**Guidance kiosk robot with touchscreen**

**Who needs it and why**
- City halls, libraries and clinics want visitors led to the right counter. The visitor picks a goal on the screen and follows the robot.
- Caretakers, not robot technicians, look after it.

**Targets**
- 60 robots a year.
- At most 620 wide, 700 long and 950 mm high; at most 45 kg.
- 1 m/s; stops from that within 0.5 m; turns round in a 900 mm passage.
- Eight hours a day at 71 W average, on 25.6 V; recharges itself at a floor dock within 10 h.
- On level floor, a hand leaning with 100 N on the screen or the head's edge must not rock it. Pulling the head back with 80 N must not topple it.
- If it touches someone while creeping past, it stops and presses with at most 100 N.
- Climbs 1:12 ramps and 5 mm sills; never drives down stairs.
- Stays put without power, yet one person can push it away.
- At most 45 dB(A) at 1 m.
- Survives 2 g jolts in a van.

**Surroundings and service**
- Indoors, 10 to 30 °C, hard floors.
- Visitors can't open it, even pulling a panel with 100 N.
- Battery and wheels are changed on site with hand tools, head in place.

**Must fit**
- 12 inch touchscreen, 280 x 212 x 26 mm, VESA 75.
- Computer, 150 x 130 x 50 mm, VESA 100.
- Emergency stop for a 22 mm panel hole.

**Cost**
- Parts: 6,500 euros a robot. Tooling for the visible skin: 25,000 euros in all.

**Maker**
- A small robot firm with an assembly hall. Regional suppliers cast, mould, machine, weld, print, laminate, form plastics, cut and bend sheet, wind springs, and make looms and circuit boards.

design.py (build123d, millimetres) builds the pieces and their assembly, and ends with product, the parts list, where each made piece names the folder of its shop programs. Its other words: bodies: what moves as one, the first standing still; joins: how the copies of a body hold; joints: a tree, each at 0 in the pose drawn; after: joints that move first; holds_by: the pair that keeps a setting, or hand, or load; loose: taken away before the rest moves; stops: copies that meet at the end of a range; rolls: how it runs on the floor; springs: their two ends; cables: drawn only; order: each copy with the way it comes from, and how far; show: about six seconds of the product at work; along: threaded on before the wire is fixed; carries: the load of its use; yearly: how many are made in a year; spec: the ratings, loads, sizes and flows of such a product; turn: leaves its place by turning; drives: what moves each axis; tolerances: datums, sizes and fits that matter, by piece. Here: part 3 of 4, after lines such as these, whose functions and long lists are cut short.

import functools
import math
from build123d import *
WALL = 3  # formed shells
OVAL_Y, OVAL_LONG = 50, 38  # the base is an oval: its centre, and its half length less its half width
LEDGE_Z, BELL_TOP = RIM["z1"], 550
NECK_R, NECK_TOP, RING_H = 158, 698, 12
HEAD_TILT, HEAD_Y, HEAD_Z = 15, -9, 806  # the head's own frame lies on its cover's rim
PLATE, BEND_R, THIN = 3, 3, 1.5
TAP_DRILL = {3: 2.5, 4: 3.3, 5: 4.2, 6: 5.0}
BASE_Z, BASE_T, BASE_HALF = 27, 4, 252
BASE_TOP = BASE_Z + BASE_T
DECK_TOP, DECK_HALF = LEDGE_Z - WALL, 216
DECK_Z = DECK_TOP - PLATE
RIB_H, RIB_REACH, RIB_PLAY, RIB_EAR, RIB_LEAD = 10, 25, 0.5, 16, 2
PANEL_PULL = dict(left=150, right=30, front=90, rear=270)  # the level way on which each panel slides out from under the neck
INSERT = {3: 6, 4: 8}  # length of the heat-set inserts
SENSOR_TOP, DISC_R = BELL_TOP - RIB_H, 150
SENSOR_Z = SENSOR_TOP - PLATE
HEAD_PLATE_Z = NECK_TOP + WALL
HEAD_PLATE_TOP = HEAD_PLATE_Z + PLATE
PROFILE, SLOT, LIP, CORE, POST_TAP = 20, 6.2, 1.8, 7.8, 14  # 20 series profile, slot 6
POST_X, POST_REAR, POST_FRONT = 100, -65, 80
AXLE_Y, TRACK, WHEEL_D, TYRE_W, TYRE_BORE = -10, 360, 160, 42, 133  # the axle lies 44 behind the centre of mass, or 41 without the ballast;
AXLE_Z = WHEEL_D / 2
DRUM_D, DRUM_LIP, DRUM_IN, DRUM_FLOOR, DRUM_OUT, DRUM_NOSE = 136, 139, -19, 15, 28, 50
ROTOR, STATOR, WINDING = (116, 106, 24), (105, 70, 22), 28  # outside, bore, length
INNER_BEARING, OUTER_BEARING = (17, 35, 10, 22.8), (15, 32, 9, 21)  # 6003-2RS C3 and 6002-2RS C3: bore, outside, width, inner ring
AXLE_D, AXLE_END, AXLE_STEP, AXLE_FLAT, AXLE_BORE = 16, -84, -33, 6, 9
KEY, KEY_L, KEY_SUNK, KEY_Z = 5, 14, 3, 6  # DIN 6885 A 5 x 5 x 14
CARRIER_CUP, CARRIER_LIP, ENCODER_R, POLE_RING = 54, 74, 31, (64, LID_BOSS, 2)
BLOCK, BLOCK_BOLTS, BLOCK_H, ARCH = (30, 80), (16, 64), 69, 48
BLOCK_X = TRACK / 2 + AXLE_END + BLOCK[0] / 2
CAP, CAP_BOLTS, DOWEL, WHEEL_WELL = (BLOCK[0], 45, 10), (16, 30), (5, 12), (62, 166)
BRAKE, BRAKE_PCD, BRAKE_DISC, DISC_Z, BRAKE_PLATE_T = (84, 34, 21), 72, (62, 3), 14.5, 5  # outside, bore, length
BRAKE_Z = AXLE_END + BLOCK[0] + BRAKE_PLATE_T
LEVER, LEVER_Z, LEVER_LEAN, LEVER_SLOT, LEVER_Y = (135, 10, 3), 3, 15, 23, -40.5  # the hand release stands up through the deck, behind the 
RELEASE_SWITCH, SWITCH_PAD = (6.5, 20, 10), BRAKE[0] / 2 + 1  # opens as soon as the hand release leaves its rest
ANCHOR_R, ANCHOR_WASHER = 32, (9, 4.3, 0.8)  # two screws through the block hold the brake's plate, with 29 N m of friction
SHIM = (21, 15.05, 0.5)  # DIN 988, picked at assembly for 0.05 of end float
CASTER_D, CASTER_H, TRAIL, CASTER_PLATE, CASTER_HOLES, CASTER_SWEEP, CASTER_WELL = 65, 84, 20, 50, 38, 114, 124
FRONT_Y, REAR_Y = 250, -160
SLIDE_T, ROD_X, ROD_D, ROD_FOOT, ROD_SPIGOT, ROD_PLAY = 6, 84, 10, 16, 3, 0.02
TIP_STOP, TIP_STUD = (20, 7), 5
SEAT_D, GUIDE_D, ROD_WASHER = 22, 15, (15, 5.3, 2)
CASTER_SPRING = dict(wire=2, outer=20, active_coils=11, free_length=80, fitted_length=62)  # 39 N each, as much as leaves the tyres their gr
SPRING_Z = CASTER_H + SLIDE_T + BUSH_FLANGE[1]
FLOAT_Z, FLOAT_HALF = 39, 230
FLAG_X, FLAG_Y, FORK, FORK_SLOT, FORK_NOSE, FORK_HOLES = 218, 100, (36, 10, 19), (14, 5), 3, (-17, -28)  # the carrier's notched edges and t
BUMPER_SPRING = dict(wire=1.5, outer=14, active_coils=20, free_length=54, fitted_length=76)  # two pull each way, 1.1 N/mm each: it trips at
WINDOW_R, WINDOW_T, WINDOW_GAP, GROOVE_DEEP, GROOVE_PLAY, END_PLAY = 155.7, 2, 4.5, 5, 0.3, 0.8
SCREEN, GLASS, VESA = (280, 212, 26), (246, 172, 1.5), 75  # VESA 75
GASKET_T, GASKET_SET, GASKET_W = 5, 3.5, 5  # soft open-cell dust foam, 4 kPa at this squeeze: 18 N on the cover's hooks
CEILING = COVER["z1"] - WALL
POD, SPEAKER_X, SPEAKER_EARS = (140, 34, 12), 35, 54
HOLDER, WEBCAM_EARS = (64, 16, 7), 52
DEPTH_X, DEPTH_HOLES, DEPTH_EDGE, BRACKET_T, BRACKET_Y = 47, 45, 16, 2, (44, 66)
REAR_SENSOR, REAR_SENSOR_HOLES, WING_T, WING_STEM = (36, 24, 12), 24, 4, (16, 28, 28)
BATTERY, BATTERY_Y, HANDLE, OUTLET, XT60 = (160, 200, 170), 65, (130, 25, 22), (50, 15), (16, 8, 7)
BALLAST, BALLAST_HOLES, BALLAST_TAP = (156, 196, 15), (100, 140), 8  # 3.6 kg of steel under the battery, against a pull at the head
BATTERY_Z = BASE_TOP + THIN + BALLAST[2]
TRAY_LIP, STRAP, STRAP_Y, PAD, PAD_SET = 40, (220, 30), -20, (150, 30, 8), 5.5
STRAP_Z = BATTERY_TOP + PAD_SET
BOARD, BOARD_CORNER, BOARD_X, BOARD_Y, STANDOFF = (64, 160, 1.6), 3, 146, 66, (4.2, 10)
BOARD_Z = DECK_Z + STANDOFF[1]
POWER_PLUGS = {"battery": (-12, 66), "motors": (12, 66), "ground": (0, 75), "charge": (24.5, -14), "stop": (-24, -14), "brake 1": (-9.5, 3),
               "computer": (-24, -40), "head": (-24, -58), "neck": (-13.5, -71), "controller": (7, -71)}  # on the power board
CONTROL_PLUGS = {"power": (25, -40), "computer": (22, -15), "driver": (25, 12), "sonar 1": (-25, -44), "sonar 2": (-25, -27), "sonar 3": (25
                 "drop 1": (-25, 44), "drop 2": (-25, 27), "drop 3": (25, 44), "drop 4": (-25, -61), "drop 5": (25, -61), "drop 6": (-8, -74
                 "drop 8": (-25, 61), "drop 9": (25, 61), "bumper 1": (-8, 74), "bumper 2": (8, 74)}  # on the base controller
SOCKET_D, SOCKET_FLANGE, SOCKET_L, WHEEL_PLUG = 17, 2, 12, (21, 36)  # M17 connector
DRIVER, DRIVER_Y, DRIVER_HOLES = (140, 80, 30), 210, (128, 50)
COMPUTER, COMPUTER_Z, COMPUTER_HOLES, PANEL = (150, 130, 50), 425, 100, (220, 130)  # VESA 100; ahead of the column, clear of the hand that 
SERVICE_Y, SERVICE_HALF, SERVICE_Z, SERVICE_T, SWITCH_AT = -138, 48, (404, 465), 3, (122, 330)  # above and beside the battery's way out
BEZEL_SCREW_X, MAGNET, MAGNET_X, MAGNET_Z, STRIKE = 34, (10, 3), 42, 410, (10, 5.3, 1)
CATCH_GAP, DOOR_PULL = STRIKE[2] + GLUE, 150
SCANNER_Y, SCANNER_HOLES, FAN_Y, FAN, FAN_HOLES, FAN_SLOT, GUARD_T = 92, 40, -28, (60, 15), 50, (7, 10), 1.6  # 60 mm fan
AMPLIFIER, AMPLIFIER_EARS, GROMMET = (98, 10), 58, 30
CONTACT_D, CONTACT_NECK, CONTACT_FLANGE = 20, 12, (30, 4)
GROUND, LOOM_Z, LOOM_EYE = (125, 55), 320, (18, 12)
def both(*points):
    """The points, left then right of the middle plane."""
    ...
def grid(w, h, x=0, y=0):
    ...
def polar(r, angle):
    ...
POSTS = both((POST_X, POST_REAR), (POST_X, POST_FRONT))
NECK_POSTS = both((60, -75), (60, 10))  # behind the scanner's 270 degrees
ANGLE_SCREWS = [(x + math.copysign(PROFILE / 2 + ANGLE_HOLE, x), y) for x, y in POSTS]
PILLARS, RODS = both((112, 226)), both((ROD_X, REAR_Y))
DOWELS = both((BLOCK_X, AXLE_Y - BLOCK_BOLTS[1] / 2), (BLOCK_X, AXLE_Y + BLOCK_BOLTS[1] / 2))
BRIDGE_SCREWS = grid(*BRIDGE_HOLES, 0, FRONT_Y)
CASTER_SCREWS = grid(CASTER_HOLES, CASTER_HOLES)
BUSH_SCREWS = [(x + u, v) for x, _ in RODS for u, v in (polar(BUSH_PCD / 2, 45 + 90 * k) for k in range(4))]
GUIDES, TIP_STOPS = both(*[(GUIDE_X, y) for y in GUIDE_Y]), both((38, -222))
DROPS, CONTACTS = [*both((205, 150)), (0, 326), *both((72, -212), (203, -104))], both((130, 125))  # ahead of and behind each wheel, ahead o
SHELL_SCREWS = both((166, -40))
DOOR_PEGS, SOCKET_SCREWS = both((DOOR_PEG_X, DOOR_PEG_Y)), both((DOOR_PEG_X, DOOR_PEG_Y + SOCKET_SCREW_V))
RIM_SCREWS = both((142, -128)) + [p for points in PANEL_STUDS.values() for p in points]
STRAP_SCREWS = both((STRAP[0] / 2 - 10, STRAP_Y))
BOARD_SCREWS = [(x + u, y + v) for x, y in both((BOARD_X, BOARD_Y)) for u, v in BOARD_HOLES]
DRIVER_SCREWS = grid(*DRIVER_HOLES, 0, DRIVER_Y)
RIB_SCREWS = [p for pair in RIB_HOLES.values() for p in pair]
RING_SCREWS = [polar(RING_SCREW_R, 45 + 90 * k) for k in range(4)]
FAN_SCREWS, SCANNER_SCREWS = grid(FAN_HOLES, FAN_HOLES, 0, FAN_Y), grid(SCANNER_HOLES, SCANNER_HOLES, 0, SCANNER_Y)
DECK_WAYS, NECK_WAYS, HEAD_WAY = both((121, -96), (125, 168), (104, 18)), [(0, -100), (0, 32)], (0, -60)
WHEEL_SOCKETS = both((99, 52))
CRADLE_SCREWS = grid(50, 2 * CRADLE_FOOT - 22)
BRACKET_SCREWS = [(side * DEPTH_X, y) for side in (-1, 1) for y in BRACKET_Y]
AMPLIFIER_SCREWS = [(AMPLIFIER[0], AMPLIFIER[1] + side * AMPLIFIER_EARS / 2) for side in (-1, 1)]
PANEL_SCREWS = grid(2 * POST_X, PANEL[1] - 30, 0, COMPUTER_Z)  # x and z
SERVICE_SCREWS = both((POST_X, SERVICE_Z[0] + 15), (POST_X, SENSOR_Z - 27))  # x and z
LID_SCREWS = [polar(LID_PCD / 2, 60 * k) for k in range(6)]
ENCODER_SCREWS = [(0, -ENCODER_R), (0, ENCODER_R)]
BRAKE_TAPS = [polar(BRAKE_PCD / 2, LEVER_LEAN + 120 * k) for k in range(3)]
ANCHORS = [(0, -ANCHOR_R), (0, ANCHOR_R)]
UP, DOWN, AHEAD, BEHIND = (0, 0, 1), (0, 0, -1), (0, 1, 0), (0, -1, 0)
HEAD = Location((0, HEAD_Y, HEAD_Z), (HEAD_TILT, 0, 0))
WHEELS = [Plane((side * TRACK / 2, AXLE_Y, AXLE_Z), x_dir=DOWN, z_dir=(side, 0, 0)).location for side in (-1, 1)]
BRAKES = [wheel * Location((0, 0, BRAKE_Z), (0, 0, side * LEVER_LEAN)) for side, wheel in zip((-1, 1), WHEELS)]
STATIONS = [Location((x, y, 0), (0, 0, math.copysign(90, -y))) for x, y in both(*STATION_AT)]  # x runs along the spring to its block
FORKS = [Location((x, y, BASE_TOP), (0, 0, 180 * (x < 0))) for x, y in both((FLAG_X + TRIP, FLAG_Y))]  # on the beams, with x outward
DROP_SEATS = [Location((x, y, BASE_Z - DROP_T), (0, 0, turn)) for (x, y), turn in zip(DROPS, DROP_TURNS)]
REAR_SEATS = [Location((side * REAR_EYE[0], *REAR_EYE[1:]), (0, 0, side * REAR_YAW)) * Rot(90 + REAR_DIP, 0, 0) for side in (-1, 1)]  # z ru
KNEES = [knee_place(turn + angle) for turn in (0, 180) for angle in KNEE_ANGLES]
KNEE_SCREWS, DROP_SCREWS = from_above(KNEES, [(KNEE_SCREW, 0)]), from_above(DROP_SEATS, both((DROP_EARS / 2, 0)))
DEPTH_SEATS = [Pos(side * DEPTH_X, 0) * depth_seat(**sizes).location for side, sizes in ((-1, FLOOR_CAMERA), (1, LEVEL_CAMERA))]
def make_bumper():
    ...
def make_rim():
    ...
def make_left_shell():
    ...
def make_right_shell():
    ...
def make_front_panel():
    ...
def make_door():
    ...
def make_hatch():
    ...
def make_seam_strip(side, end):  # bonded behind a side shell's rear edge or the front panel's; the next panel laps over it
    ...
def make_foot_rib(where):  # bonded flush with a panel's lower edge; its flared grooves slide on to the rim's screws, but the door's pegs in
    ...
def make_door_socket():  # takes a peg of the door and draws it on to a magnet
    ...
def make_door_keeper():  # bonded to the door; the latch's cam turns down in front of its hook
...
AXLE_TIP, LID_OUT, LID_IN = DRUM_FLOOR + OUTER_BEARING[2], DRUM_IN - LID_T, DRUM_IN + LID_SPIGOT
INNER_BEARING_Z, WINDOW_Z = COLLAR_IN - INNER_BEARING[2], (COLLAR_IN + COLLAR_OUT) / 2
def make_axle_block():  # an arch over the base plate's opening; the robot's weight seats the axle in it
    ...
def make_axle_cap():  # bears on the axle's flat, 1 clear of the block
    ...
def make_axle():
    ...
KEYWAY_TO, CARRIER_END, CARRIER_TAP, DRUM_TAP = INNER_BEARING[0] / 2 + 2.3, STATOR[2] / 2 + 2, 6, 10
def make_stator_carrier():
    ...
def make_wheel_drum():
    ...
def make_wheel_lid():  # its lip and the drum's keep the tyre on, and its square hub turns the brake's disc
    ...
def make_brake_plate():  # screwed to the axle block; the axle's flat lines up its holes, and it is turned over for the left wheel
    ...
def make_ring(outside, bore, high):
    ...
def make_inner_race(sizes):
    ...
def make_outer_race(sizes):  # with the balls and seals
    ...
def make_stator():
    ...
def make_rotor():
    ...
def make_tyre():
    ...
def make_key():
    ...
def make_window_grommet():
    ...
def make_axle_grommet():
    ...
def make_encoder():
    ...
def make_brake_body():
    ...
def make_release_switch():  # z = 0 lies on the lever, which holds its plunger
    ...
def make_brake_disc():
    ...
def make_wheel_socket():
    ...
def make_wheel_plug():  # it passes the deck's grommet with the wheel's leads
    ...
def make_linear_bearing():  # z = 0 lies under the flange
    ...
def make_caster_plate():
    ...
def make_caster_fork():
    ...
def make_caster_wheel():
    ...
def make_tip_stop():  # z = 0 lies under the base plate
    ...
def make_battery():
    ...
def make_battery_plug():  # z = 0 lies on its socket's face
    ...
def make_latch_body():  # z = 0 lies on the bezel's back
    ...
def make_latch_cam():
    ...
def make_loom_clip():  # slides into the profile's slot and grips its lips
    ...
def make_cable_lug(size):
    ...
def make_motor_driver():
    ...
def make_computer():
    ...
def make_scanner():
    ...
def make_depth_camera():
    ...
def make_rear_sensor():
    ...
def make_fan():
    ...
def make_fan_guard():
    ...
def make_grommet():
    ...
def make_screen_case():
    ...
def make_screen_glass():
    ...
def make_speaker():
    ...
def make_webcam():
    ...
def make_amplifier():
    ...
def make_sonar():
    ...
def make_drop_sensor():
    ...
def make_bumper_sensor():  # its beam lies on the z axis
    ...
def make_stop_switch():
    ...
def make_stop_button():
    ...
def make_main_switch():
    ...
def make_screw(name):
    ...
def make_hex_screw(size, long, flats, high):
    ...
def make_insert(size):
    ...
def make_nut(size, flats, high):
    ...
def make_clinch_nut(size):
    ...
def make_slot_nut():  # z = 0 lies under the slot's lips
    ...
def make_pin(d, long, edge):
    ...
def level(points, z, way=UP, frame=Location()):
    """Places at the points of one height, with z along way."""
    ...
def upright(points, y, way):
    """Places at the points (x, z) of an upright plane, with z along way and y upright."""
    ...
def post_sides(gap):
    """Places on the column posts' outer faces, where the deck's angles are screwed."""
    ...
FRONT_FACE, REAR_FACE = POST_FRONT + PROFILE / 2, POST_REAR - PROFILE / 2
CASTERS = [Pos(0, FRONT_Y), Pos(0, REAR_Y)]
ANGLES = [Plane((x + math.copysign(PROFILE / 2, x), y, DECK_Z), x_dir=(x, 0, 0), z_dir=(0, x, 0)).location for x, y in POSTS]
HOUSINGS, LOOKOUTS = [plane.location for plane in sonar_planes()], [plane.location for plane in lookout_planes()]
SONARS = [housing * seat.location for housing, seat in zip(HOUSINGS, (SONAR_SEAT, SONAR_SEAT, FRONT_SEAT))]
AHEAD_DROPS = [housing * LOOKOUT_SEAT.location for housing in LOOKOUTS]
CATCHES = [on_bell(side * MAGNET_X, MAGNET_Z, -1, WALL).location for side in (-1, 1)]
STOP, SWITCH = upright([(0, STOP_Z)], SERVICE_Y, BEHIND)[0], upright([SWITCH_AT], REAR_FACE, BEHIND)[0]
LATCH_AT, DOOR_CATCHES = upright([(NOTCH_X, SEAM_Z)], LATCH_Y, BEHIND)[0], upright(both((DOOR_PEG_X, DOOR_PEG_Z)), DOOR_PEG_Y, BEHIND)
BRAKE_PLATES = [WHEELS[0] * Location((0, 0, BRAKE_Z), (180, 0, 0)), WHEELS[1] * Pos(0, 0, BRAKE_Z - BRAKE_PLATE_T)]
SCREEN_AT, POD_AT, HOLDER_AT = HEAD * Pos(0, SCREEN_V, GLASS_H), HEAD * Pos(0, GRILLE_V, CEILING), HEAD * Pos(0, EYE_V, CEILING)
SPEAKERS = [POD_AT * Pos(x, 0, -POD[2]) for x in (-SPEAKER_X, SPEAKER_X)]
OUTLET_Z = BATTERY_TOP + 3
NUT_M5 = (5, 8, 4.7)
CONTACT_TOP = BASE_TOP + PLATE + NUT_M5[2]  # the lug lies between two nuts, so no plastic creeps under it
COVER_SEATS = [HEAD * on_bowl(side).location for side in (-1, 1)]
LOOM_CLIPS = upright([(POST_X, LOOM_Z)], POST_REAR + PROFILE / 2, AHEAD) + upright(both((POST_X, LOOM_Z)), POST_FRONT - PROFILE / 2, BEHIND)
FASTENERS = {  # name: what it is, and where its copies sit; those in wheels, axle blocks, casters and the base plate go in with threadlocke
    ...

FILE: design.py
    "Speaker screw": ("TAPPING 2.9x9.5", [p for s in SPEAKERS for p in level(both((SPEAKER_EARS / 2, 0)), -2, DOWN, s)]),
    "Webcam screw": ("TAPPING 2.2x6.5", level(both((WEBCAM_EARS / 2, 0)), -HOLDER[2] - 1.5, DOWN, HOLDER_AT)),
}
CLINCH_NUTS = {  # name: size, the sheet that it is pressed into, and where
    "Bridge nut": (5, "Base plate-1", level(BRIDGE_SCREWS, BASE_Z, DOWN)),
    "Caster nut": (5, "Caster bridge-1", level(CASTER_SCREWS, CASTER_H + PLATE, UP, CASTERS[0])),
    "Angle nut": (5, "Deck angle", level(ANGLE_SCREWS, DECK_Z - PLATE, DOWN)),
    "Strap nut": (5, "Main deck-1", level(STRAP_SCREWS, DECK_Z, DOWN)),
    "Rim nut": (5, "Main deck-1", level(RIM_SCREWS, DECK_Z, DOWN)),
    "Deck nut": (4, "Main deck-1", level(DRIVER_SCREWS + SOCKET_SCREWS, DECK_Z, DOWN)),
    "Sensor deck nut": (4, "Sensor deck-1", level(RING_SCREWS + FAN_SCREWS, SENSOR_Z, DOWN)),
    "Ring nut": (4, "Head plate-1", level(RING_SCREWS, HEAD_PLATE_TOP)),
    "Cradle nut": (4, "Head plate-1", level(CRADLE_SCREWS, HEAD_PLATE_Z, DOWN)),
    "Amplifier nut": (3, "Head plate-1", level(AMPLIFIER_SCREWS, HEAD_PLATE_Z, DOWN)),
    "Bracket nut": (4, "Camera bracket-1", level(BRACKET_SCREWS[:2], HEAD_PLATE_Z - BRACKET_T, DOWN)),
    "Level bracket nut": (4, "Level bracket-1", level(BRACKET_SCREWS[2:], HEAD_PLATE_Z - BRACKET_T, DOWN)),
}
SLOT_NUTS = post_sides(-LIP) + upright(PANEL_SCREWS, FRONT_FACE - LIP, AHEAD) + upright(SERVICE_SCREWS, REAR_FACE + LIP, BEHIND)


def placed(piece, places):
    return [place * piece for place in places]


def screws(name):
    return placed(make_screw(FASTENERS[name][0]), FASTENERS[name][1])


def nuts(name):
    return placed(make_clinch_nut(CLINCH_NUTS[name][0]), CLINCH_NUTS[name][2])


def in_wheels(piece, x=0, z=0):
    return placed(piece, [wheel * Pos(x, 0, z) for wheel in WHEELS])


if __name__ == "__main__":
    assembly = Compound(children=[
        Pos(0, 0, BASE_Z) * make_base_plate(),  # Base plate-1
        *placed(make_bumper(), [Location(), Location((0, 2 * OVAL_Y, 0), (0, 0, 180))]),  # Bumper
        Location() * make_rim(),  # Rim-1
        Location() * make_left_shell(),  # Left shell-1
        Location() * make_right_shell(),  # Right shell-1
        Location() * make_front_panel(),  # Front panel-1
        Location() * make_door(),  # Door-1
        Location() * make_hatch(),  # Hatch-1
        Location() * make_foot_rib("left"),  # Left foot rib-1
        Location() * make_foot_rib("right"),  # Right foot rib-1
        Location() * make_foot_rib("front"),  # Front foot rib-1
        Location() * make_foot_rib("rear"),  # Rear foot rib-1
        Location() * make_top_rib("left"),  # Left top rib-1
        Location() * make_top_rib("right"),  # Right top rib-1
        Location() * make_top_rib("front"),  # Front top rib-1
        Location() * make_top_rib("rear"),  # Rear top rib-1
        *placed(make_insert(4), level(RIB_SCREWS, SENSOR_TOP, DOWN)),  # Rib insert
        Location() * make_seam_strip(-1, -1),  # Left rear strip-1
        Location() * make_seam_strip(-1, 1),  # Left front strip-1
        Location() * make_seam_strip(1, -1),  # Right rear strip-1
        Location() * make_seam_strip(1, 1),  # Right front strip-1
        Location() * make_button_bezel(),  # Button bezel-1
        *placed(make_pin(*MAGNET, 0.2), [c * Pos(0, 0, -CATCH_GAP - MAGNET[1]) for c in CATCHES] + [c * Pos(0, 0, -MAGNET[1]) for c in DOOR_CATCHES]),  # Door magnet
        *placed(make_ring(*STRIKE), [c * Pos(0, 0, -CATCH_GAP) for c in CATCHES] + DOOR_CATCHES),  # Door strike
        *placed(make_door_socket(), level(DOOR_PEGS, DECK_TOP)),  # Door socket
        Location() * make_door_keeper(),  # Door keeper-1
        LATCH_AT * make_latch_body(),  # Latch body-1
        LATCH_AT * make_latch_cam(),  # Latch cam-1
        *placed(make_sonar_housing(), HOUSINGS[:2]),  # Sonar housing
        HOUSINGS[2] * make_front_sonar_housing(),  # Front sonar housing-1
        *placed(make_lookout_housing(), LOOKOUTS),  # Lookout housing
        *placed(make_sonar(), SONARS),  # Sonar
        *placed(make_ring(8, 4.3, RIB_H), level(RING_SCREWS, SENSOR_TOP)),  # Ring spacer
        *placed(make_neck_ring(), [Pos(0, 0, BELL_TOP), Location((0, 0, NECK_TOP), (0, 180, 0))]),  # Neck ring
        Pos(0, 0, BELL_TOP + RING_H - GROOVE_DEEP) * make_neck_window(),  # Neck window-1
        Pos(0, 0, BELL_TOP + RING_H) * make_neck_pillar(),  # Neck pillar-1
        *placed(make_rear_sensor(), REAR_SEATS),  # Rear sensor
        HEAD * make_head_bowl(),  # Head bowl-1
        HEAD * make_head_cover(),  # Head cover-1
        *placed(make_cover_ledge(), [HEAD * Rot(0, 0, turn) for turn in (0, 180)]),  # Cover ledge
        *placed(make_clip_rail(), [HEAD * Location((0, 0, CEILING), (0, 0, turn)) for turn in (180, 0)]),  # Clip rail
        *placed(make_insert(3), [seat * Pos(0, 0, BOSS_FACE) for seat in COVER_SEATS]),  # Cover insert
        POD_AT * make_speaker_pod(),  # Speaker pod-1
        *placed(make_speaker(), SPEAKERS),  # Speaker
        HOLDER_AT * make_camera_holder(),  # Camera holder-1

        HOLDER_AT * Pos(0, 0, -HOLDER[2]) * make_webcam(),  # Webcam-1
        SCREEN_AT * Pos(0, 0, GASKET_SET - GASKET_T) * make_screen_gasket(),  # Screen gasket-1
        SCREEN_AT * make_screen_case(),  # Screen case-1
        SCREEN_AT * make_screen_glass(),  # Screen glass-1
        Location() * make_screen_cradle(),  # Screen cradle-1
        Pos(0, 0, HEAD_PLATE_Z) * make_head_plate(),  # Head plate-1
        Pos(*AMPLIFIER, HEAD_PLATE_TOP) * make_amplifier(),  # Amplifier-1
        Pos(-DEPTH_X, 0) * make_camera_bracket(),  # Camera bracket-1
        Pos(DEPTH_X, 0) * make_level_bracket(),  # Level bracket-1
        *placed(make_depth_camera(), DEPTH_SEATS),  # Depth camera
        *placed(make_post(NECK_POST_L), level(NECK_POSTS, SENSOR_TOP)),  # Neck post
        Pos(0, 0, SENSOR_Z) * make_sensor_deck(),  # Sensor deck-1
        Pos(0, SCANNER_Y, SENSOR_TOP) * make_scanner(),  # Laser scanner-1
        Pos(0, FAN_Y, SENSOR_TOP) * make_fan(),  # Fan-1
        Pos(0, FAN_Y, SENSOR_TOP + FAN[1]) * make_fan_guard(),  # Fan guard-1
        *placed(make_grommet(), level(DECK_WAYS, DECK_Z) + level(NECK_WAYS, SENSOR_Z) + level([HEAD_WAY], HEAD_PLATE_Z)),  # Grommet
        *placed(make_post(COLUMN_L), level(POSTS, BASE_TOP)),  # Column post
        *placed(make_slot_nut(), SLOT_NUTS),  # Slot nut
        *placed(make_loom_clip(), LOOM_CLIPS),  # Loom clip
        upright([(0, COMPUTER_Z)], FRONT_FACE, AHEAD)[0] * make_computer_panel(),  # Computer panel-1
        upright([(0, COMPUTER_Z)], FRONT_FACE + PLATE, AHEAD)[0] * make_computer(),  # Computer-1
        Location() * make_service_panel(),  # Service panel-1
        STOP * make_stop_switch(),  # Stop switch-1
        STOP * make_stop_button(),  # Stop button-1
        STOP * Pos(0, 0, -SERVICE_T - 5) * make_nut(22, 27, 5),  # Stop switch nut-1
        SWITCH * make_main_switch(),  # Main switch-1
        SWITCH * Pos(0, 0, SERVICE_T) * make_nut(12, 15, 3),  # Main switch nut-1
        Pos(0, 0, DECK_Z) * make_main_deck(),  # Main deck-1
        *placed(make_deck_angle(), ANGLES),  # Deck angle
        *placed(make_deck_pillar(), level(PILLARS, BASE_TOP)),  # Deck pillar
        *placed(make_ring(STANDOFF[0], 3, STANDOFF[1]), level(BOARD_SCREWS + SHELL_SCREWS, DECK_Z)),  # Standoff
        Pos(-BOARD_X, BOARD_Y, BOARD_Z) * make_board(),  # Base controller-1
        Pos(BOARD_X, BOARD_Y, BOARD_Z) * make_board(),  # Power board-1
        Pos(0, DRIVER_Y, DECK_TOP) * make_motor_driver(),  # Motor driver-1
        Pos(0, BATTERY_Y, BASE_TOP) * make_battery_tray(),  # Battery tray-1
        Pos(0, BATTERY_Y, BASE_TOP + THIN) * make_ballast(),  # Ballast-1
        Pos(0, BATTERY_Y, BATTERY_Z) * make_battery(),  # Battery-1
        Pos(*OUTLET, OUTLET_Z) * make_battery_plug(),  # Battery plug-1
        *placed(make_wheel_socket(), level(WHEEL_SOCKETS, DECK_TOP)),  # Wheel socket
        *placed(make_nut(SOCKET_D, 20, 3), level(WHEEL_SOCKETS, DECK_Z, DOWN)),  # Wheel socket nut
        *placed(make_wheel_plug(), level(WHEEL_SOCKETS, DECK_TOP + SOCKET_FLANGE)),  # Wheel plug
        Location((*GROUND, BASE_TOP), (0, 0, 180)) * make_cable_lug(4),  # Ground lug-1
        Pos(0, STRAP_Y, DECK_TOP) * make_battery_strap(),  # Battery strap-1
        Pos(0, STRAP_Y, STRAP_Z - PAD[2]) * make_battery_pad(),  # Battery pad-1
        *placed(make_charging_contact(), level(CONTACTS, BASE_Z - CONTACT_FLANGE[1])),  # Charging contact
        *placed(make_contact_bush(), level(CONTACTS, BASE_Z)),  # Contact bush
        *placed(make_contact_washer(), level(CONTACTS, BASE_TOP)),  # Contact washer
        *placed(make_cable_lug(5), [Location((x, y, CONTACT_TOP), (0, 0, math.copysign(90, -x))) for x, y in CONTACTS]),  # Contact lug
        *placed(make_nut(*NUT_M5), level(CONTACTS, BASE_TOP + PLATE) + level(CONTACTS, CONTACT_TOP + 1)),  # Contact nut
        *placed(make_drop_sensor(), DROP_SEATS + AHEAD_DROPS),  # Drop sensor
        *placed(make_tip_stop(), level(TIP_STOPS, BASE_Z)),  # Tip stop
        Pos(0, 0, FLOAT_Z) * make_bumper_carrier(),  # Bumper carrier-1
        *placed(make_bumper_knee(), KNEES),  # Bumper knee
        *placed(make_insert(3), level(KNEE_SCREWS, FLOAT_Z + WALL, DOWN)),  # Knee insert
        *placed(make_bumper_post(), level(GUIDES, BASE_TOP)),  # Bumper post
        *placed(make_bumper_cap(), level(GUIDES, BASE_TOP + GUIDE_H)),  # Bumper cap
        *placed(make_bumper_block(), [s * Pos(0, 0, BASE_TOP) for s in STATIONS]),  # Bumper block
        *placed(make_spring(BUMPER_SPRING), [s * Location((0, 0, FLOAT_MID), (0, 90, 0)) for s in STATIONS]),  # Bumper spring
        *placed(make_bumper_sensor(), FORKS),  # Bumper sensor
        Pos(0, FRONT_Y, BASE_TOP) * make_caster_bridge(),  # Caster bridge-1
        Pos(0, REAR_Y, CASTER_H) * make_caster_slide(),  # Caster slide-1
        *placed(make_guide_rod(), level(RODS, BASE_TOP)),  # Guide rod
        *placed(make_ring(*ROD_WASHER), level(RODS, BASE_Z, DOWN)),  # Rod washer
        *placed(make_linear_bearing(), level(RODS, CASTER_H + SLIDE_T)),  # Linear bearing
        *placed(make_spring(CASTER_SPRING), level(RODS, SPRING_Z)),  # Caster spring
        *placed(make_stop_sleeve(), level(RODS, SLEEVE_Z)),  # Stop sleeve
        *placed(make_caster_plate(), CASTERS),  # Caster plate
        *placed(make_caster_fork(), CASTERS),  # Caster fork
        *placed(make_caster_wheel(), [c * Location((0, -TRAIL, CASTER_D / 2), (0, 90, 0)) for c in CASTERS]),  # Caster wheel
        *placed(make_hex_screw(5, 10, 8, 3.5), [p for c in CASTERS for p in level(CASTER_SCREWS, CASTER_H - PLATE, DOWN, c)]),  # Caster screw
        *placed(make_axle_block(), level(both((BLOCK_X, AXLE_Y)), BASE_TOP)),  # Axle block
        *placed(make_pin(*DOWEL, EDGE), level(DOWELS, BASE_Z)),  # Dowel
        *placed(make_axle_cap(), level(both((BLOCK_X, AXLE_Y)), AXLE_Z - AXLE_FLAT - CAP[2])),  # Axle cap
        *in_wheels(make_axle()),  # Axle
        *in_wheels(make_key(), INNER_BEARING[0] / 2 - KEY_SUNK, KEY_Z),  # Key
        *in_wheels(make_window_grommet(), z=WINDOW_Z),  # Window grommet
        *in_wheels(make_axle_grommet(), z=AXLE_END),  # Axle grommet
        *in_wheels(make_stator_carrier()),  # Stator carrier
        *in_wheels(make_stator()),  # Stator
        *in_wheels(make_encoder(), z=-STATOR[2] / 2),  # Encoder
        *in_wheels(make_inner_race(INNER_BEARING), z=INNER_BEARING_Z),  # Lid bearing inner ring
        *in_wheels(make_outer_race(INNER_BEARING), z=INNER_BEARING_Z),  # Lid bearing outer ring
        *in_wheels(make_ring(*SHIM), z=SHOULDER),  # Shim
        *in_wheels(make_inner_race(OUTER_BEARING), z=DRUM_FLOOR),  # Drum bearing inner ring
        *in_wheels(make_outer_race(OUTER_BEARING), z=DRUM_FLOOR),  # Drum bearing outer ring
        *in_wheels(make_wheel_drum()),  # Wheel drum
        *in_wheels(make_rotor()),  # Rotor
        *in_wheels(make_tyre()),  # Tyre
        *in_wheels(make_wheel_lid()),  # Wheel lid
        *in_wheels(make_ring(*POLE_RING), z=LID_IN),  # Encoder ring
        *placed(make_brake_plate(), BRAKE_PLATES),  # Brake plate
        *placed(make_brake_body(), BRAKES),  # Brake body
        *placed(make_release_switch(), [b * Pos(-SWITCH_PAD - RELEASE_SWITCH[0] / 2, 0, LEVER_Z + LEVER[2]) for b in BRAKES]),  # Release switch
        *placed(make_ring(*ANCHOR_WASHER), [p for w in WHEELS for p in level(ANCHORS, AXLE_END, DOWN, w)]),  # Anchor washer
        *in_wheels(make_brake_disc(), z=BRAKE_Z + DISC_Z),  # Brake disc
        *screws("Block screw"),  # Block screw
        *screws("Clamp screw"),  # Clamp screw
        *screws("Lid screw"),  # Lid screw
        *screws("Encoder screw"),  # Encoder screw
        *screws("Bridge screw"),  # Bridge screw
        *screws("Ground screw"),  # Ground screw
        *screws("Brake screw"),  # Brake screw
        *screws("Anchor screw"),  # Anchor screw
        *screws("Bearing screw"),  # Bearing screw
        *screws("Rod screw"),  # Rod screw
        *screws("Knee screw"),  # Knee screw
        *screws("Lookout screw"),  # Lookout screw
        *screws("Latch screw"),  # Latch screw
        *screws("Socket screw"),  # Socket screw
        *screws("Rib screw"),  # Rib screw
        *screws("Shell screw"),  # Shell screw
        *screws("Cover screw"),  # Cover screw
        *screws("Foot screw"),  # Foot screw
        *screws("Drop sensor screw"),  # Drop sensor screw
        *screws("Cap screw"),  # Cap screw
        *screws("Spring block screw"),  # Spring block screw
        *screws("Bumper sensor screw"),  # Bumper sensor screw
        *screws("Tray screw"),  # Tray screw
        *screws("Ballast screw"),  # Ballast screw
        *screws("Angle screw"),  # Angle screw
        *screws("Deck screw"),  # Deck screw
        *screws("Board screw"),  # Board screw
        *screws("Driver screw"),  # Driver screw
        *screws("Strap screw"),  # Strap screw
        *screws("Rim screw"),  # Rim screw
        *screws("Computer screw"),  # Computer screw
        *screws("Panel screw"),  # Panel screw
        *screws("Service screw"),  # Service screw
        *screws("Bezel screw"),  # Bezel screw
        *screws("Column screw"),  # Column screw
        *screws("Neck post screw"),  # Neck post screw
        *screws("Scanner screw"),  # Scanner screw
        *screws("Fan screw"),  # Fan screw
        *screws("Sonar screw"),  # Sonar screw
        *screws("Lower ring screw"),  # Lower ring screw
        *screws("Upper ring screw"),  # Upper ring screw
        *screws("Head plate screw"),  # Head plate screw
        *screws("Bracket screw"),  # Bracket screw
        *screws("Depth camera screw"),  # Depth camera screw
        *screws("Rear sensor screw"),  # Rear sensor screw
        *screws("Amplifier screw"),  # Amplifier screw
        *screws("Screen screw"),  # Screen screw
        *screws("Cradle screw"),  # Cradle screw
        *screws("Speaker screw"),  # Speaker screw
        *screws("Webcam screw"),  # Webcam screw
        *nuts("Bridge nut"),  # Bridge nut
        *nuts("Caster nut"),  # Caster nut
        *nuts("Angle nut"),  # Angle nut
        *nuts("Strap nut"),  # Strap nut
        *nuts("Rim nut"),  # Rim nut
        *nuts("Deck nut"),  # Deck nut
        *nuts("Sensor deck nut"),  # Sensor deck nut
        *nuts("Ring nut"),  # Ring nut
        *nuts("Cradle nut"),  # Cradle nut
        *nuts("Amplifier nut"),  # Amplifier nut
        *nuts("Bracket nut"),  # Bracket nut
        *nuts("Level bracket nut"),  # Level bracket nut
    ])


def copies(name, *numbers):
    """The names of a piece's copies; all of a screw's or clinch nut's, if no numbers are given."""
    count = len(FASTENERS[name][1]) if name in FASTENERS else len(CLINCH_NUTS[name][2]) if name in CLINCH_NUTS else 1
    return [f"{name}-{n}" for n in numbers or range(1, count + 1)]


def first(name, count):
    return copies(name, *range(1, count + 1))


def share(name, k, of=2):
    """The k-th of so many equal shares of a screw's copies."""
    each = len(copies(name)) // of
    return copies(name)[(k - 1) * each:k * each]


def rounded(vector):
    return [round(v, 3) for v in vector]


def spot(place, x=0, y=0, z=0):
    return rounded((place * Pos(x, y, z)).position)


def way(place, x=0, y=0, z=0):
    return rounded((place * Pos(x, y, z)).position - place.position)


def put(names, come=None, travel=40, *then):
    """A step of the assembly: from a direction, and before that from others, given as whole moves."""
    step = {"put": [names] if isinstance(names, str) else names}
    if then:
        return step | {"path": [rounded(Vector(come) * travel), *map(rounded, then)]}
    return step | ({"from": list(come), "travel": travel} if come else {})


def group(name, *steps):
    return {"group": name, "steps": list(steps)}


def made(name, material, finish, **more):
    return {name: {"folder": name.lower().replace(" ", "_"), "material": material, "finish": finish, **more}}


def bought(name, what, finish=None, grams=None, **more):
    return {name: {"bought": what, **({"finish": finish} if finish else {}), **({"grams": grams} if grams else {}), **more}}


def threads(points, d, z0, z1, pitch=None, male=False):
    pitch = pitch or round(d - TAP_DRILL[d], 2)
    return [{"male": male, "d": d, "pitch": pitch, "from": [x, y, z0], "to": [x, y, z1]} for x, y in points]


def both_ends(length, deep, start=0):
    return threads([(0, 0)], 5, start, start + deep) + threads([(0, 0)], 5, length, length - deep)


WHITE, BLACK, GREY, DARK = "#f1f1f3 plastic", "#141414 plastic", "#c9c9c9 plastic", "#2a2a2c plastic"
STEEL, SHEET, BAR, ACETAL, COAT = "mild steel S235", "aluminium 5052-H32", "aluminium 6061-T6", "acetal (POM)", "dark grey paint"
MOTOR = "frameless outrunner motor 24 V 100 W, 3 Nm rated, 8 Nm peak, 116 x 22"
CASTER, SCREEN_UNIT = "twin-wheel swivel castor 65 mm, 40 kg, plate 50 x 50", "open-frame touchscreen 12 inch, 12 V 10 W"
STOP_UNIT = "emergency stop switch 22 mm, latching, key release, 2 NC, 24 V 2 A"
BRAKE_UNIT = "spring-applied brake 24 V 10 W, 4 Nm, 84 x 21, square hub 25, with latching hand release and its microswitch"
LATCH_UNIT = "quarter-turn latch 16 mm with flange and detent, for a 5 mm hex key"
SIDES = ("Left", "Right", "Front", "Rear")

PIECES = {
    **made("Bumper", "ABS", DARK), **made("Neck ring", "ABS", BLACK),
    **{k: v for name in ("Rim", "Left shell", "Right shell", "Front panel", "Door", "Hatch", "Head bowl", "Head cover") for k, v in made(name, "ABS", WHITE).items()},
    **{k: v for side in SIDES for end in ("foot", "top") for k, v in made(f"{side} {end} rib", "PA12", GREY).items()},
    **{k: v for name in ("Button bezel", "Sonar housing", "Front sonar housing", "Lookout housing", "Neck pillar", "Camera holder", "Bumper block", "Bumper knee") for k, v in made(name, "PA12", DARK).items()},
    **{k: v for side in SIDES[:2] for end in ("rear", "front") for k, v in made(f"{side} {end} strip", "PA12", BLACK).items()},
    **{k: v for name in ("Clip rail", "Cover ledge", "Speaker pod", "Door socket", "Door keeper") for k, v in made(name, "PA12", GREY).items()},
    **made("Neck window", "PC", BLACK),
    **made("Screen gasket", "foam", "black foam"), **made("Battery pad", "foam", "black foam"),
    **made("Base plate", STEEL, COAT, threads=[t for size, points in BASE_TAPS.items() for t in threads(points, size, BASE_T, 0)]),
    **made("Caster bridge", STEEL, COAT), **made("Caster slide", STEEL, "zinc steel", threads=threads(CASTER_SCREWS, 5, 0, SLIDE_T) + threads(BUSH_SCREWS, 4, 0, SLIDE_T)),
    **made("Brake plate", STEEL, "zinc steel", threads=threads(BRAKE_TAPS + ANCHORS, 4, 0, BRAKE_PLATE_T)),
    **made("Battery strap", STEEL, COAT), **made("Battery tray", "steel DC01", COAT),
    **made("Ballast", STEEL, COAT, threads=threads(grid(*BALLAST_HOLES), 6, 0, BALLAST_TAP)),
    **{k: v for name in ("Main deck", "Sensor deck", "Head plate", "Bumper carrier", "Computer panel", "Service panel", "Screen cradle", "Camera bracket", "Level bracket") for k, v in made(name, SHEET, "aluminium").items()},
    **made("Column post", "aluminium 6063-T6", "aluminium", threads=both_ends(COLUMN_L, POST_TAP)),
    **made("Neck post", "aluminium 6063-T6", "aluminium", threads=both_ends(NECK_POST_L, POST_TAP)),
    **made("Deck angle", "aluminium 6063-T6", "aluminium"), **made("Deck pillar", BAR, "aluminium", threads=both_ends(PILLAR_L, END_TAP)),
    **made("Guide rod", "bearing steel 100Cr6", "steel", threads=both_ends(PILLAR_L, END_TAP, -ROD_SPIGOT)),
    **made("Caster spring", "stainless steel 304", "stainless steel"), **made("Bumper spring", "stainless steel 304", "stainless steel"),
    **{k: v for name in ("Stop sleeve", "Bumper post", "Bumper cap", "Contact bush", "Contact washer") for k, v in made(name, ACETAL, "white plastic").items()},
    **made("Charging contact", "brass C360", "nickel", threads=threads([(0, 0)], 5, CONTACT_L, CONTACT_L - CONTACT_THREAD, male=True)),
    **made("Axle block", BAR, "aluminium", threads=threads(grid(*BLOCK_BOLTS), 6, 0, BLOCK_TAP) + threads(grid(*CAP_BOLTS), 6, ARCH_H, ARCH_H + BLOCK_TAP)),
    **made("Axle cap", BAR, "aluminium"), **made("Axle", "steel C45", "blackened steel"), **made("Wheel lid", BAR, "aluminium"),
    **made("Stator carrier", BAR, "aluminium", threads=threads(ENCODER_SCREWS, 3, -STATOR[2] / 2, CARRIER_TAP - STATOR[2] / 2)),
    **made("Wheel drum", BAR, "aluminium", threads=threads(LID_SCREWS, 4, DRUM_IN, DRUM_IN + DRUM_TAP)),
    **made("Power board", "FR4", "green plastic"), **made("Base controller", "FR4", "green plastic"),
    **bought("Stator", MOTOR, "copper", 800), **bought("Rotor", MOTOR, "steel", 290),
    **bought("Brake body", BRAKE_UNIT, "zinc steel", 580), **bought("Brake disc", BRAKE_UNIT, "dark grey plastic", 20), **bought("Release switch", BRAKE_UNIT, BLACK, 3),
    **bought("Encoder", "absolute magnetic ring encoder, 18 bit, BiSS, 5 V 0.3 W", "green plastic", 10),
    **bought("Encoder ring", "two-track magnetic nonius ring 64 x 48, 64 and 63 pole pairs", "dark grey plastic", 12),
    **bought("Wheel socket", "keyed M17 panel socket, 3 x 14 A and 10 x 3 A", "nickel", 18,
             threads=threads([(0, 0)], SOCKET_D, 0, -SOCKET_L, 1, True) + threads([(0, 0)], SOCKET_D, SOCKET_FLANGE + SOCKET_L, SOCKET_FLANGE, 1, True)),
    **bought("Wheel socket nut", "panel nut M17 x 1", "nickel", 3, threads=threads([(0, 0)], SOCKET_D, 0, 3, 1)),
    **bought("Wheel plug", "keyed M17 cable plug, 3 x 14 A and 10 x 3 A", "nickel", 35, threads=threads([(0, 0)], SOCKET_D, 0, SOCKET_L + 1, 1)),
    **bought("Linear bearing", "flanged linear ball bearing LMK10LUU, 10 x 19 x 55, sealed and greased", "steel", 85),
    **bought("Rod washer", "heavy washer DIN 7349 5.3 x 15 x 2", "zinc steel", 2.4),
    **bought("Latch body", LATCH_UNIT, BLACK, 12), **bought("Latch cam", LATCH_UNIT, "blackened steel", 16),
    **bought("Tyre", "press-on polyurethane tyre, 160 x 42 when fitted", "black rubber", 270, material="TPU"), **bought("Key", "parallel key DIN 6885 A 5 x 5 x 14", "steel", 3),
    **bought("Window grommet", "oval rubber grommet 8 x 9", "black rubber", 0.2, material="rubber"), **bought("Axle grommet", "rubber cable bush for a 9 mm hole", "black rubber", 0.3, material="rubber"),
    **bought("Lid bearing inner ring", "BEARING 6003"), **bought("Lid bearing outer ring", "BEARING 6003"),
    **bought("Drum bearing inner ring", "BEARING 6002"), **bought("Drum bearing outer ring", "BEARING 6002"),
    **bought("Caster plate", CASTER, "zinc steel", 105), **bought("Caster fork", CASTER, "zinc steel", 150), **bought("Caster wheel", CASTER, "grey rubber", 110),
    **bought("Battery", "LiFePO4 battery pack 25.6 V 30 Ah with protection board, thermistor, 20 A fuse, XT60 socket and carrying handle", "#27457a plastic", 7000),
    **bought("Battery plug", "XT60 plug with hood, 30 A", "yellow plastic", 8),
    **bought("Ground lug", "ring cable lug M4", "tin", 2, material="copper"), **bought("Loom clip", "cable clip for 20 series profile, 18 mm", BLACK, 2),
    **bought("Shim", "shim DIN 988 15 x 21 x 0.5", "steel", 0.7), **bought("Ring spacer", "aluminium spacer 8 x 4.3 x 10", "aluminium", 1),
    **bought("Cover insert", f"INSERT M3x{INSERT[3]}"), **bought("Knee insert", f"INSERT M3x{INSERT[3]}"), **bought("Rib insert", f"INSERT M4x{INSERT[4]}"),
    **bought("Tip stop", "screw-in nylon glide, 20 across, with M5 stud", BLACK, 4, threads=threads([(0, 0)], 5, 0, TIP_STUD, male=True)),
    **bought("Contact lug", "ring cable lug M5", "tin", 2, material="copper"),
    **bought("Motor driver", "dual brushless servo driver 24 V, 2 x 15 A, RS-485", "#202226 paint", 430),
    **bought("Computer", "fanless computer 24 V 20 W with wireless and inertial sensor", "#3a3d42 paint", 1200, threads=threads(grid(COMPUTER_HOLES, COMPUTER_HOLES), 4, 0, 8)),
    **bought("Laser scanner", "laser scanner 270 degrees, 10 m, 12 V 3.6 W", "#d9741c paint", 130, threads=threads(grid(SCANNER_HOLES, SCANNER_HOLES), 3, 0, 7)),
    **bought("Depth camera", "stereo depth camera, USB 5 V 2 W", "aluminium", 72, threads=threads(both((DEPTH_HOLES / 2, 0)), 3, 0, 5)),
    **bought("Rear sensor", "time-of-flight depth sensor, field 70 by 60 degrees, range 2.5 m, USB 5 V 0.5 W", BLACK, 15, threads=threads(both((REAR_SENSOR_HOLES / 2, 0)), 3, 0, 6)),
    **bought("Fan", "fan 60 x 15, 12 V 1 W", BLACK, 35), **bought("Fan guard", "wire finger guard 60 mm", "nickel", 12),
    **bought("Grommet", "rubber grommet for a 30 mm hole", "black rubber", 3, material="rubber"),
    **bought("Screen case", SCREEN_UNIT, BLACK, 1250, threads=threads(grid(VESA, VESA), 4, -SCREEN[2], 8 - SCREEN[2])),
    **bought("Screen glass", SCREEN_UNIT, "#c9c8fa paint", 160),
    **bought("Speaker", "speaker 8 ohm 3 W", GREY, 30), **bought("Amplifier", "USB stereo amplifier 5 V 2 W", BLACK, 30),
    **bought("Webcam", "USB camera module with two microphones, 5 V 0.7 W", BLACK, 5), **bought("Sonar", "ultrasonic range sensor 5 V 0.08 W", BLACK, 9),
    **bought("Drop sensor", "time-of-flight range sensor 5 V 0.1 W", BLACK, 3),
    **bought("Bumper sensor", "optical slot sensor, 5 mm slot, 5 V 0.1 W", BLACK, 9, threads=threads([(u, 0) for u in FORK_HOLES], 3, 0, 8)),
    **bought("Stop switch", STOP_UNIT, BLACK, 35, threads=threads([(0, 0)], 22, 0, -14, 1, True)), **bought("Stop button", STOP_UNIT, "#a8222e plastic", 15),
    **bought("Stop switch nut", "panel nut M22 x 1", BLACK, 3, threads=threads([(0, 0)], 22, 0, 5, 1)),
    **bought("Main switch", "toggle switch 30 A 32 V DC", "nickel", 30, threads=threads([(0, 0)], 12, 0, 11, 1, True)),
    **bought("Main switch nut", "panel nut M12 x 1", "nickel", 2, threads=threads([(0, 0)], 12, 0, 3, 1)),
    **bought("Slot nut", "slot nut M5 with spring ball, for 20 series profile", "zinc steel", 2, threads=threads([(0, 0)], 5, 1.2, -3.4)),
    **bought("Door magnet", "MAGNET 10x3"), **bought("Door strike", "ISO7089 M5"), **bought("Standoff", "STANDOFF M3x10"), **bought("Dowel", "ISO2338 5x12"),
    **bought("Caster screw", "ISO4017 M5x10"), **bought("Contact nut", "ISO4032 M5"), **bought("Anchor washer", "ISO7089 M4"),
    **{name: {"bought": what} for name, (what, _) in FASTENERS.items()},
    **{name: {"bought": f"CLINCH M{size}"} for name, (size, _, _) in CLINCH_NUTS.items()},
}

PANELS = {  # what is bonded to each; the shells lie in their trimming nests, and a jig sets the ribs by their grooves, pegs and holes
    **{f"{side} shell": [f"{side} {name}-1" for name in ("foot rib", "top rib", "rear strip")] + [f"Sonar housing-{k}"] for k, side in enumerate(SIDES[:2], 1)},
    "Front panel": ["Front foot rib-1", "Front top rib-1", "Left front strip-1", "Right front strip-1", "Front sonar housing-1", *first("Lookout housing", 2)],
    "Door": ["Rear foot rib-1", "Door keeper-1", *first("Door strike", 2)], "Hatch": ["Rear top rib-1"],
    "Head cover": [*first("Clip rail", 2), *first("Cover ledge", 2), "Speaker pod-1", "Camera holder-1", "Screen gasket-1"],
    "Button bezel": first("Door magnet", 2), "Rear foot rib": copies("Door strike", 3, 4), "Battery strap": ["Battery pad-1"]}
IN_WHEEL = [("Stator carrier", "Axle", "glue"), ("Stator", "Stator carrier", "glue"), ("Rotor", "Wheel drum", "glue"), ("Tyre", "Wheel drum", "press"),
            ("Encoder ring", "Wheel lid", "glue"), ("Window grommet", "Axle", "glue"), ("Axle grommet", "Axle", "glue"),
            ("Lid bearing outer ring", "Wheel lid", "press"), ("Drum bearing outer ring", "Wheel drum", "press")]
JOINS = [
    *[[copy, f"{host}-1", "glue"] for host, bonded in PANELS.items() for copy in bonded],
    *[[f"{a}-{k}", f"{b}-{k}", how] for k in (1, 2) for a, b, how in IN_WHEEL],
    *[[f"Door magnet-{k + 2}", f"Door socket-{k}", "glue"] for k in (1, 2)], ["Battery plug-1", "Battery-1", "press"],
    *[[f"Bumper knee-{k}", f"Bumper-{1 + (k > 4)}", "glue"] for k in range(1, 9)],
    *[[f"Cover insert-{k}", f"Clip rail-{k}", "press"] for k in (1, 2)],  # the inserts are melted in
    *[[f"Knee insert-{k}", f"Bumper knee-{k}", "press"] for k in range(1, 9)],
    *[[f"Rib insert-{k + 1}", f"{SIDES[k // 2]} top rib-1", "press"] for k in range(8)],
    *[[f"Loom clip-{k}", f"Column post-{k + 1}", "clamp"] for k in (1, 2, 3)],
    *[[nut, sheet if sheet.endswith("-1") else f"{sheet}-{k}", "press"] for name, (_, sheet, _) in CLINCH_NUTS.items() for k, nut in enumerate(copies(name), 1)],  # these and the standoffs are clinched
    *[[standoff, "Main deck-1", "press"] for standoff in first("Standoff", 14)],
    *[[f"Dowel-{k}", f"Axle block-{2 - k % 2}", "press"] for k in range(1, 5)],
    *[[f"Clip rail-{k}", "Screen cradle-1", "snap"] for k in (1, 2)],
]


def wheel_body(k):
    return [f"{name}-{k}" for name in ("Tyre", "Wheel drum", "Wheel lid", "Rotor", "Encoder ring", "Brake disc", "Lid bearing outer ring", "Drum bearing outer ring")] + share("Lid screw", k)


def wheel_steps(k):
    out, inward, n = way(WHEELS[k - 1], z=1), way(WHEELS[k - 1], z=-1), lambda *names: [f"{name}-{k}" for name in names]
    return group(f"wheel {k}", put(n("Axle")), put(n("Key", "Window grommet"), DOWN), put(n("Stator carrier"), out), put(n("Stator"), inward, 100), put(n("Encoder"), inward, 80),
                 put(share("Encoder screw", k), inward, 80), put(n("Shim"), out),
                 group(f"drum {k}", put(n("Wheel drum")), put(n("Drum bearing inner ring", "Drum bearing outer ring"), inward, 60), put(n("Rotor"), inward), put(n("Tyre"), inward, 60)), put(f"@drum {k}", out, 60),
                 group(f"lid {k}", put(n("Wheel lid")), put(n("Lid bearing inner ring", "Lid bearing outer ring"), out), put(n("Encoder ring"), out)),
                 put(f"@lid {k}", inward, 80), put(share("Lid screw", k), inward, 80),
                 group(f"brake {k}", put(n("Brake plate")), put(n("Brake body", "Brake disc", "Release switch"), out), put(share("Brake screw", k), out)),
                 put(f"@brake {k}", inward, 70), put(n("Axle grommet"), inward))


def caster_steps(k):
    return [put([f"Caster {part}-{k}" for part in ("plate", "fork", "wheel")], DOWN, 90),
            *[put(copies("Caster screw", 4 * k - 3 + n, 4 * k - 1 + n), DOWN, 11, (side * 35, 0, 0)) for n, side in enumerate((-1, 1))]]


def station_steps(k):
    """A spring and its block come in from the side, between carrier and rim."""
    along, side = Vector(way(STATIONS[k - 1], x=1)), (-1) ** k
    return [put(f"Bumper {name}-{k}", along, 10, (0, 0, 20), along * -60, (side * 180, 0, 0)) for name in ("spring", "block")]


def bumper_steps(k, come):
    numbers = range(4 * k - 3, 4 * k + 1)
    return [group(f"bumper {k}", put(f"Bumper-{k}"), put(copies("Bumper knee", *numbers), DOWN, 60), put(copies("Knee insert", *numbers), DOWN)),
            put(f"@bumper {k}", come, 330), put(share("Knee screw", k), DOWN)]


def by_door(name, k, come, travel):
    """A screw comes in at the door, goes up the middle of the column, and out between the posts to its place."""
    x, y, z = spot(FASTENERS[name][1][k - 1], z=travel)
    return put(f"{name}-{k}", come, travel, (math.copysign(SERVICE_HALF / 2, x) - x, 0, 0), (0, 0, LOOM_Z - z), DOORWAY)


def slide_on(k, name):
    """A panel slides in under the neck, and is screwed from below; the front one goes on while the sides are open."""
    screwed = [put(share("Rib screw", k, 4), DOWN)] if k == 3 else [by_door("Rib screw", n, DOWN, 20) for n in (2 * k - 1, 2 * k)]
    return [put(f"@{name}", rounded((*polar(1, PANEL_PULL[SIDES[k - 1].lower()]), 0)), 250), *screwed]


def panel_steps(k, name, inward):
    housing, behind = PANELS[name][3 + (k == 3)], way(SONARS[k - 1], z=-1)
    steps = [put(f"{name}-1"), put(PANELS[name][:3 + (k == 3)], inward, 300), put(copies("Rib insert", 2 * k - 1, 2 * k), UP), put(housing, way(HOUSINGS[k - 1], z=-1), 60),
             put(f"Sonar-{k}", behind, 60), put(share("Sonar screw", k, 3), behind, 60)]
    for n, (place, seat) in enumerate(zip(LOOKOUTS, AHEAD_DROPS) if k == 3 else (), 1):
        steps += [put(f"Lookout housing-{n}", way(place, z=-1), 60), put(f"Drop sensor-{len(DROPS) + n}", way(seat, z=1)), put(share("Lookout screw", n), way(seat, z=1))]
    return [group(name, *steps), *slide_on(k, name)]

def camera_steps(k, bracket):
    seat = DEPTH_SEATS[k - 1]
    return [group(bracket, put(f"{bracket}-1"), put(copies("Bracket nut" if k == 1 else "Level bracket nut"), DOWN, 10, (0, -80, 0)),
                  put(f"Depth camera-{k}", way(seat, z=1)), put(share("Depth camera screw", k), way(seat, z=-1))), put(f"@{bracket}", DOWN, 70)]


HEAD_UP, HEAD_DOWN, DOORWAY = way(HEAD, z=1), way(HEAD, z=-1), (0, -400, 0)
ORDER = [
    put("Base plate-1"), put(copies("Bridge nut"), DOWN),
    *[step for k in (1, 2) for step in (group(f"block {k}", put(f"Axle block-{k}"), put(copies("Dowel", k, k + 2), DOWN)), put(f"@block {k}", UP))],
    put(copies("Block screw"), DOWN), put("Ground lug-1", UP), put(copies("Ground screw"), UP),
    group("front caster", put("Caster bridge-1"), put(copies("Caster nut"), UP), *caster_steps(1)),
    put("@front caster", UP, 100), put(copies("Bridge screw"), UP, 70),
    put(first("Contact bush", 2), DOWN), put(first("Charging contact", 2), DOWN), put(first("Contact washer", 2), UP),
    put(first("Contact nut", 2), UP), put(first("Contact lug", 2), UP), put(copies("Contact nut", 3, 4), UP),
    put(first("Tip stop", 2), DOWN), put(first("Bumper post", 4), UP), put("Bumper carrier-1", UP, 170), put(first("Bumper cap", 4), UP), put(copies("Cap screw"), UP),
    put(first("Guide rod", 2), UP, 80), put(first("Rod washer", 2), DOWN), put(copies("Rod screw"), DOWN),
    group("rear caster", put("Caster slide-1"), *caster_steps(2), put(first("Linear bearing", 2), UP, 60)),
    put("@rear caster", UP, 190), put(copies("Bearing screw"), UP, 110), put(first("Caster spring", 2), UP, 100), put(first("Stop sleeve", 2), UP, 80),
    put("Battery tray-1", UP, 160), put(copies("Tray screw"), UP), put("Ballast-1", UP, 160), put(copies("Ballast screw"), DOWN), put(first("Deck pillar", 2) + first("Column post", 4), UP, 160), put(copies("Foot screw"), DOWN),
    put(first("Slot nut", 4), UP, 400),
    group("deck", put("Main deck-1"), put(copies("Strap nut") + copies("Rim nut") + copies("Deck nut") + first("Standoff", 14), DOWN), put(first("Grommet", 6) + first("Wheel socket", 2), UP),
          put(first("Wheel socket nut", 2), DOWN),
          *[step for k in range(1, 5) for step in (group(f"angle {k}", put(f"Deck angle-{k}"), put(f"Angle nut-{k}", DOWN)), put(f"@angle {k}", DOWN))], put(copies("Deck screw")[4:], UP)),
    put("@deck", UP, 400), put(copies("Deck screw")[:4], UP), *[put(f"Angle screw-{k}", (x / POST_X, 0, 0)) for k, (x, y) in enumerate(POSTS, 1)],
    # In service the battery is lifted by its handle and comes out at the door; a wheel is unplugged there, freed of its anchor screws, and comes out downward
    *[step for k in (1, 2) for step in (wheel_steps(k), put(f"@wheel {k}", DOWN, 200))], put(first("Axle cap", 2), DOWN, 70), put(copies("Clamp screw"), DOWN, 90),
    *[put(names, way(WHEELS[k - 1], z=-1), 50, (0, 20, 0), (0, 0, 480)) for k in (1, 2) for names in (copies("Anchor washer", 2 * k - 1, 2 * k), share("Anchor screw", k))],
    put(first("Wheel plug", 2), UP),
    put("Battery-1", UP, 520), group("strap", put("Battery strap-1"), put("Battery pad-1", DOWN)), put("@strap", UP, 380), put(copies("Strap screw"), UP),
    *[step for k in (1, 2) for step in (group(f"socket {k}", put(f"Door socket-{k}"), put(f"Door magnet-{k + 2}", BEHIND)), put(f"@socket {k}", UP))], put(copies("Socket screw"), UP),
    put(["Base controller-1", "Power board-1", "Motor driver-1"], UP), put(copies("Board screw") + copies("Driver screw"), UP, 60),
    put(first("Loom clip", 3), UP, 240), put(copies("Slot nut", *range(5, 13)), UP, 200),
    group("computer", put("Computer panel-1"), put("Computer-1", AHEAD), put(copies("Computer screw"), BEHIND)), put("@computer", AHEAD, 80), put(copies("Panel screw"), AHEAD),
    group("sensor deck", put("Sensor deck-1"), put(copies("Sensor deck nut"), DOWN), put(copies("Grommet", 7, 8), UP), put(first("Neck post", 4) + ["Laser scanner-1", "Fan-1"], UP),
          put(copies("Neck post screw") + copies("Scanner screw"), DOWN), put("Fan guard-1", UP, 190), put(copies("Fan screw"), UP, 190)),
    put("@sensor deck", UP), put(copies("Column screw"), UP),
    group("service panel", put("Service panel-1"),
          group("bezel", put("Button bezel-1"), *[put(f"Door magnet-{k}", way(CATCHES[k - 1], z=1)) for k in (1, 2)], put(["Latch body-1", "Latch cam-1"], AHEAD), put(copies("Latch screw"), AHEAD)),
          put("@bezel", BEHIND, 60), put(copies("Bezel screw"), AHEAD, 70), put(["Stop switch-1", "Stop button-1"], BEHIND, 60), put("Stop switch nut-1", AHEAD, 70), put("Main switch-1", AHEAD, 70),
          put("Main switch nut-1", BEHIND)),
    put("@service panel", DOWN, 8, (0, -120, 0)), put(copies("Service screw"), BEHIND, 90),
    put(first("Ring spacer", 4), UP), put("Neck ring-1", UP, 180), put(copies("Lower ring screw"), UP), put("Neck window-1", UP, 170),
    group("pillar", put("Neck pillar-1"), *[put(names, way(seat, z=z)) for k, seat in enumerate(REAR_SEATS, 1) for names, z in ((f"Rear sensor-{k}", 1), (share("Rear sensor screw", k), -1))]),
    put("@pillar", UP, 170),
    group("bowl", put("Head plate-1"), put(copies("Ring nut"), UP), put(copies("Cradle nut") + copies("Amplifier nut"), DOWN), put("Grommet-9", UP), put("Amplifier-1", UP),
          put(copies("Amplifier screw"), UP), put("Head bowl-1", rounded(Vector(HEAD_DOWN) + DOWN), 120), put("Neck ring-2", DOWN, 90), put(copies("Upper ring screw"), DOWN),
          *camera_steps(1, "Camera bracket"), *camera_steps(2, "Level bracket"), put(copies("Bracket screw"), UP, 160)),
    put("@bowl", UP, 90), put(copies("Head plate screw"), UP),
    group("screen", put("Screen cradle-1"), put(["Screen case-1", "Screen glass-1"], HEAD_UP), put(copies("Screen screw"), HEAD_DOWN)),
    put("@screen", UP, 160), put(copies("Cradle screw"), UP, 160),
    group("cover", put("Head cover-1"), put(PANELS["Head cover"], HEAD_DOWN), *[put(f"Cover insert-{k}", way(COVER_SEATS[k - 1], z=1), 15) for k in (1, 2)],
          put(first("Speaker", 2) + ["Webcam-1"], HEAD_DOWN), put(copies("Speaker screw") + copies("Webcam screw"), HEAD_DOWN)),
    put("@cover", HEAD_UP, 70), *[put(f"Cover screw-{k}", way(COVER_SEATS[k - 1], z=1), 20) for k in (1, 2)],
    # All that follows comes off again with head and neck in place: the panels from the door, the bumper and its parts from below
    put("Rim-1", UP, 420, (0, HEAD_Y - OVAL_Y, 0), (0, 0, 400)), put(copies("Rim screw"), UP),
    *panel_steps(3, "Front panel", BEHIND), *panel_steps(1, "Left shell", (1, 0, 0)), *panel_steps(2, "Right shell", (-1, 0, 0)), *[by_door("Shell screw", k, UP, 60) for k in (1, 2)],
    group("hatch", put("Hatch-1"), put("Rear top rib-1", AHEAD, 80), put(copies("Rib insert", 7, 8), UP)), *slide_on(4, "hatch"),
    put(first("Drop sensor", len(DROPS)), DOWN), put(copies("Drop sensor screw"), DOWN),
    *[step for k in range(1, 5) for step in station_steps(k)], put(copies("Spring block screw"), DOWN),
    *[put(f"Bumper sensor-{k}", way(fork, x=-1), 8, (0, 0, 15), way(fork, x=120)) for k, fork in enumerate(FORKS, 1)], put(copies("Bumper sensor screw"), DOWN),
    *bumper_steps(1, AHEAD), *bumper_steps(2, BEHIND),
    put("Battery plug-1", UP, 30, DOORWAY),
    group("door", put("Door-1"), put(PANELS["Door"], AHEAD, 120), put(PANELS["Rear foot rib"], AHEAD)),
    put("@door", BEHIND, DOOR_PULL),
]


def cable(d, finish, *points):
    """A cable on the frame. A point (x, y, z) may carry its direction as three more numbers."""
    at = [Vector(*p[:3]) for p in points]
    runs = [(b - a).normalized() for a, b in zip(at, at[1:])]
    ways = [Vector(*p[3:]) if len(p) > 3 else runs[max(k - 1, 0)] + runs[min(k, len(runs) - 1)] for k, p in enumerate(points)]
    return {"d": d, "finish": f"{finish} rubber", "through": [["frame", rounded(p), rounded(w.normalized())] for p, w in zip(at, ways)]}


def plug(name, come=DOWN, shift=0, board=1):
    """A cable's end in a socket of the power board (board = 1) or the base controller (-1)."""
    x, y = (POWER_PLUGS if board > 0 else CONTROL_PLUGS)[name]
    return (board * BOARD_X + x + shift, BOARD_Y + y, BOARD_Z + BOARD[2], *come)


def above(name, high, board=1, shift=0):
    return (*plug(name, shift=shift, board=board)[:2], BOARD_Z + high)


def end(place, at, heading):
    return (*spot(place, *at), *way(place, *heading))


def through(hole, z, dx, dy, heading=UP):
    """Straight through a grommet."""
    return [(hole[0] + dx, hole[1] + dy, z + PLATE / 2 + heading[2] * past, *heading) for past in (-8, 8)]


def in_clip(k, dx, dy, heading=UP):
    x, y, z = spot(LOOM_CLIPS[k], z=LOOM_EYE[1])
    return [(x + dx, y + dy, z + heading[2] * past, *heading) for past in (-12, 25 if heading == UP else 12)]


def loop_over(a, b, top):
    """Up at one place (x, y), over, and down at another."""
    run = Vector(*b[:2]) - Vector(*a[:2])
    rise = min(run.length / 2, top - BOARD_Z - 6)
    return [(*a[:2], top - rise, *UP), (a[0] + run.X / 2, a[1] + run.Y / 2, top, *run), (*b[:2], top - rise, *DOWN)]


def arch(hole, dx, dy, name, high, board=-1, shift=0):
    """Up through a grommet in the deck, and over to a socket."""
    socket = plug(name, shift=shift, board=board)
    return [*through(hole, DECK_Z, dx, dy), *loop_over((hole[0] + dx, hole[1] + dy), socket, BOARD_Z + high), socket]


def to_wheel_plug(side, dx, dy):
    """From under the deck, through the wheel's own grommet, into the top of its plug."""
    hole, (x, y), top = WHEEL_WAYS[side > 0], WHEEL_SOCKETS[side > 0], DECK_TOP + SOCKET_FLANGE + WHEEL_PLUG[1]
    return [*through((x, hole[1]), DECK_Z, -side * dx, dy), *loop_over((x - side * dx, hole[1] + dy), (x - side * dx, y - dy), top + 22 - dy), (x - side * dx, y - dy, top, *DOWN)]
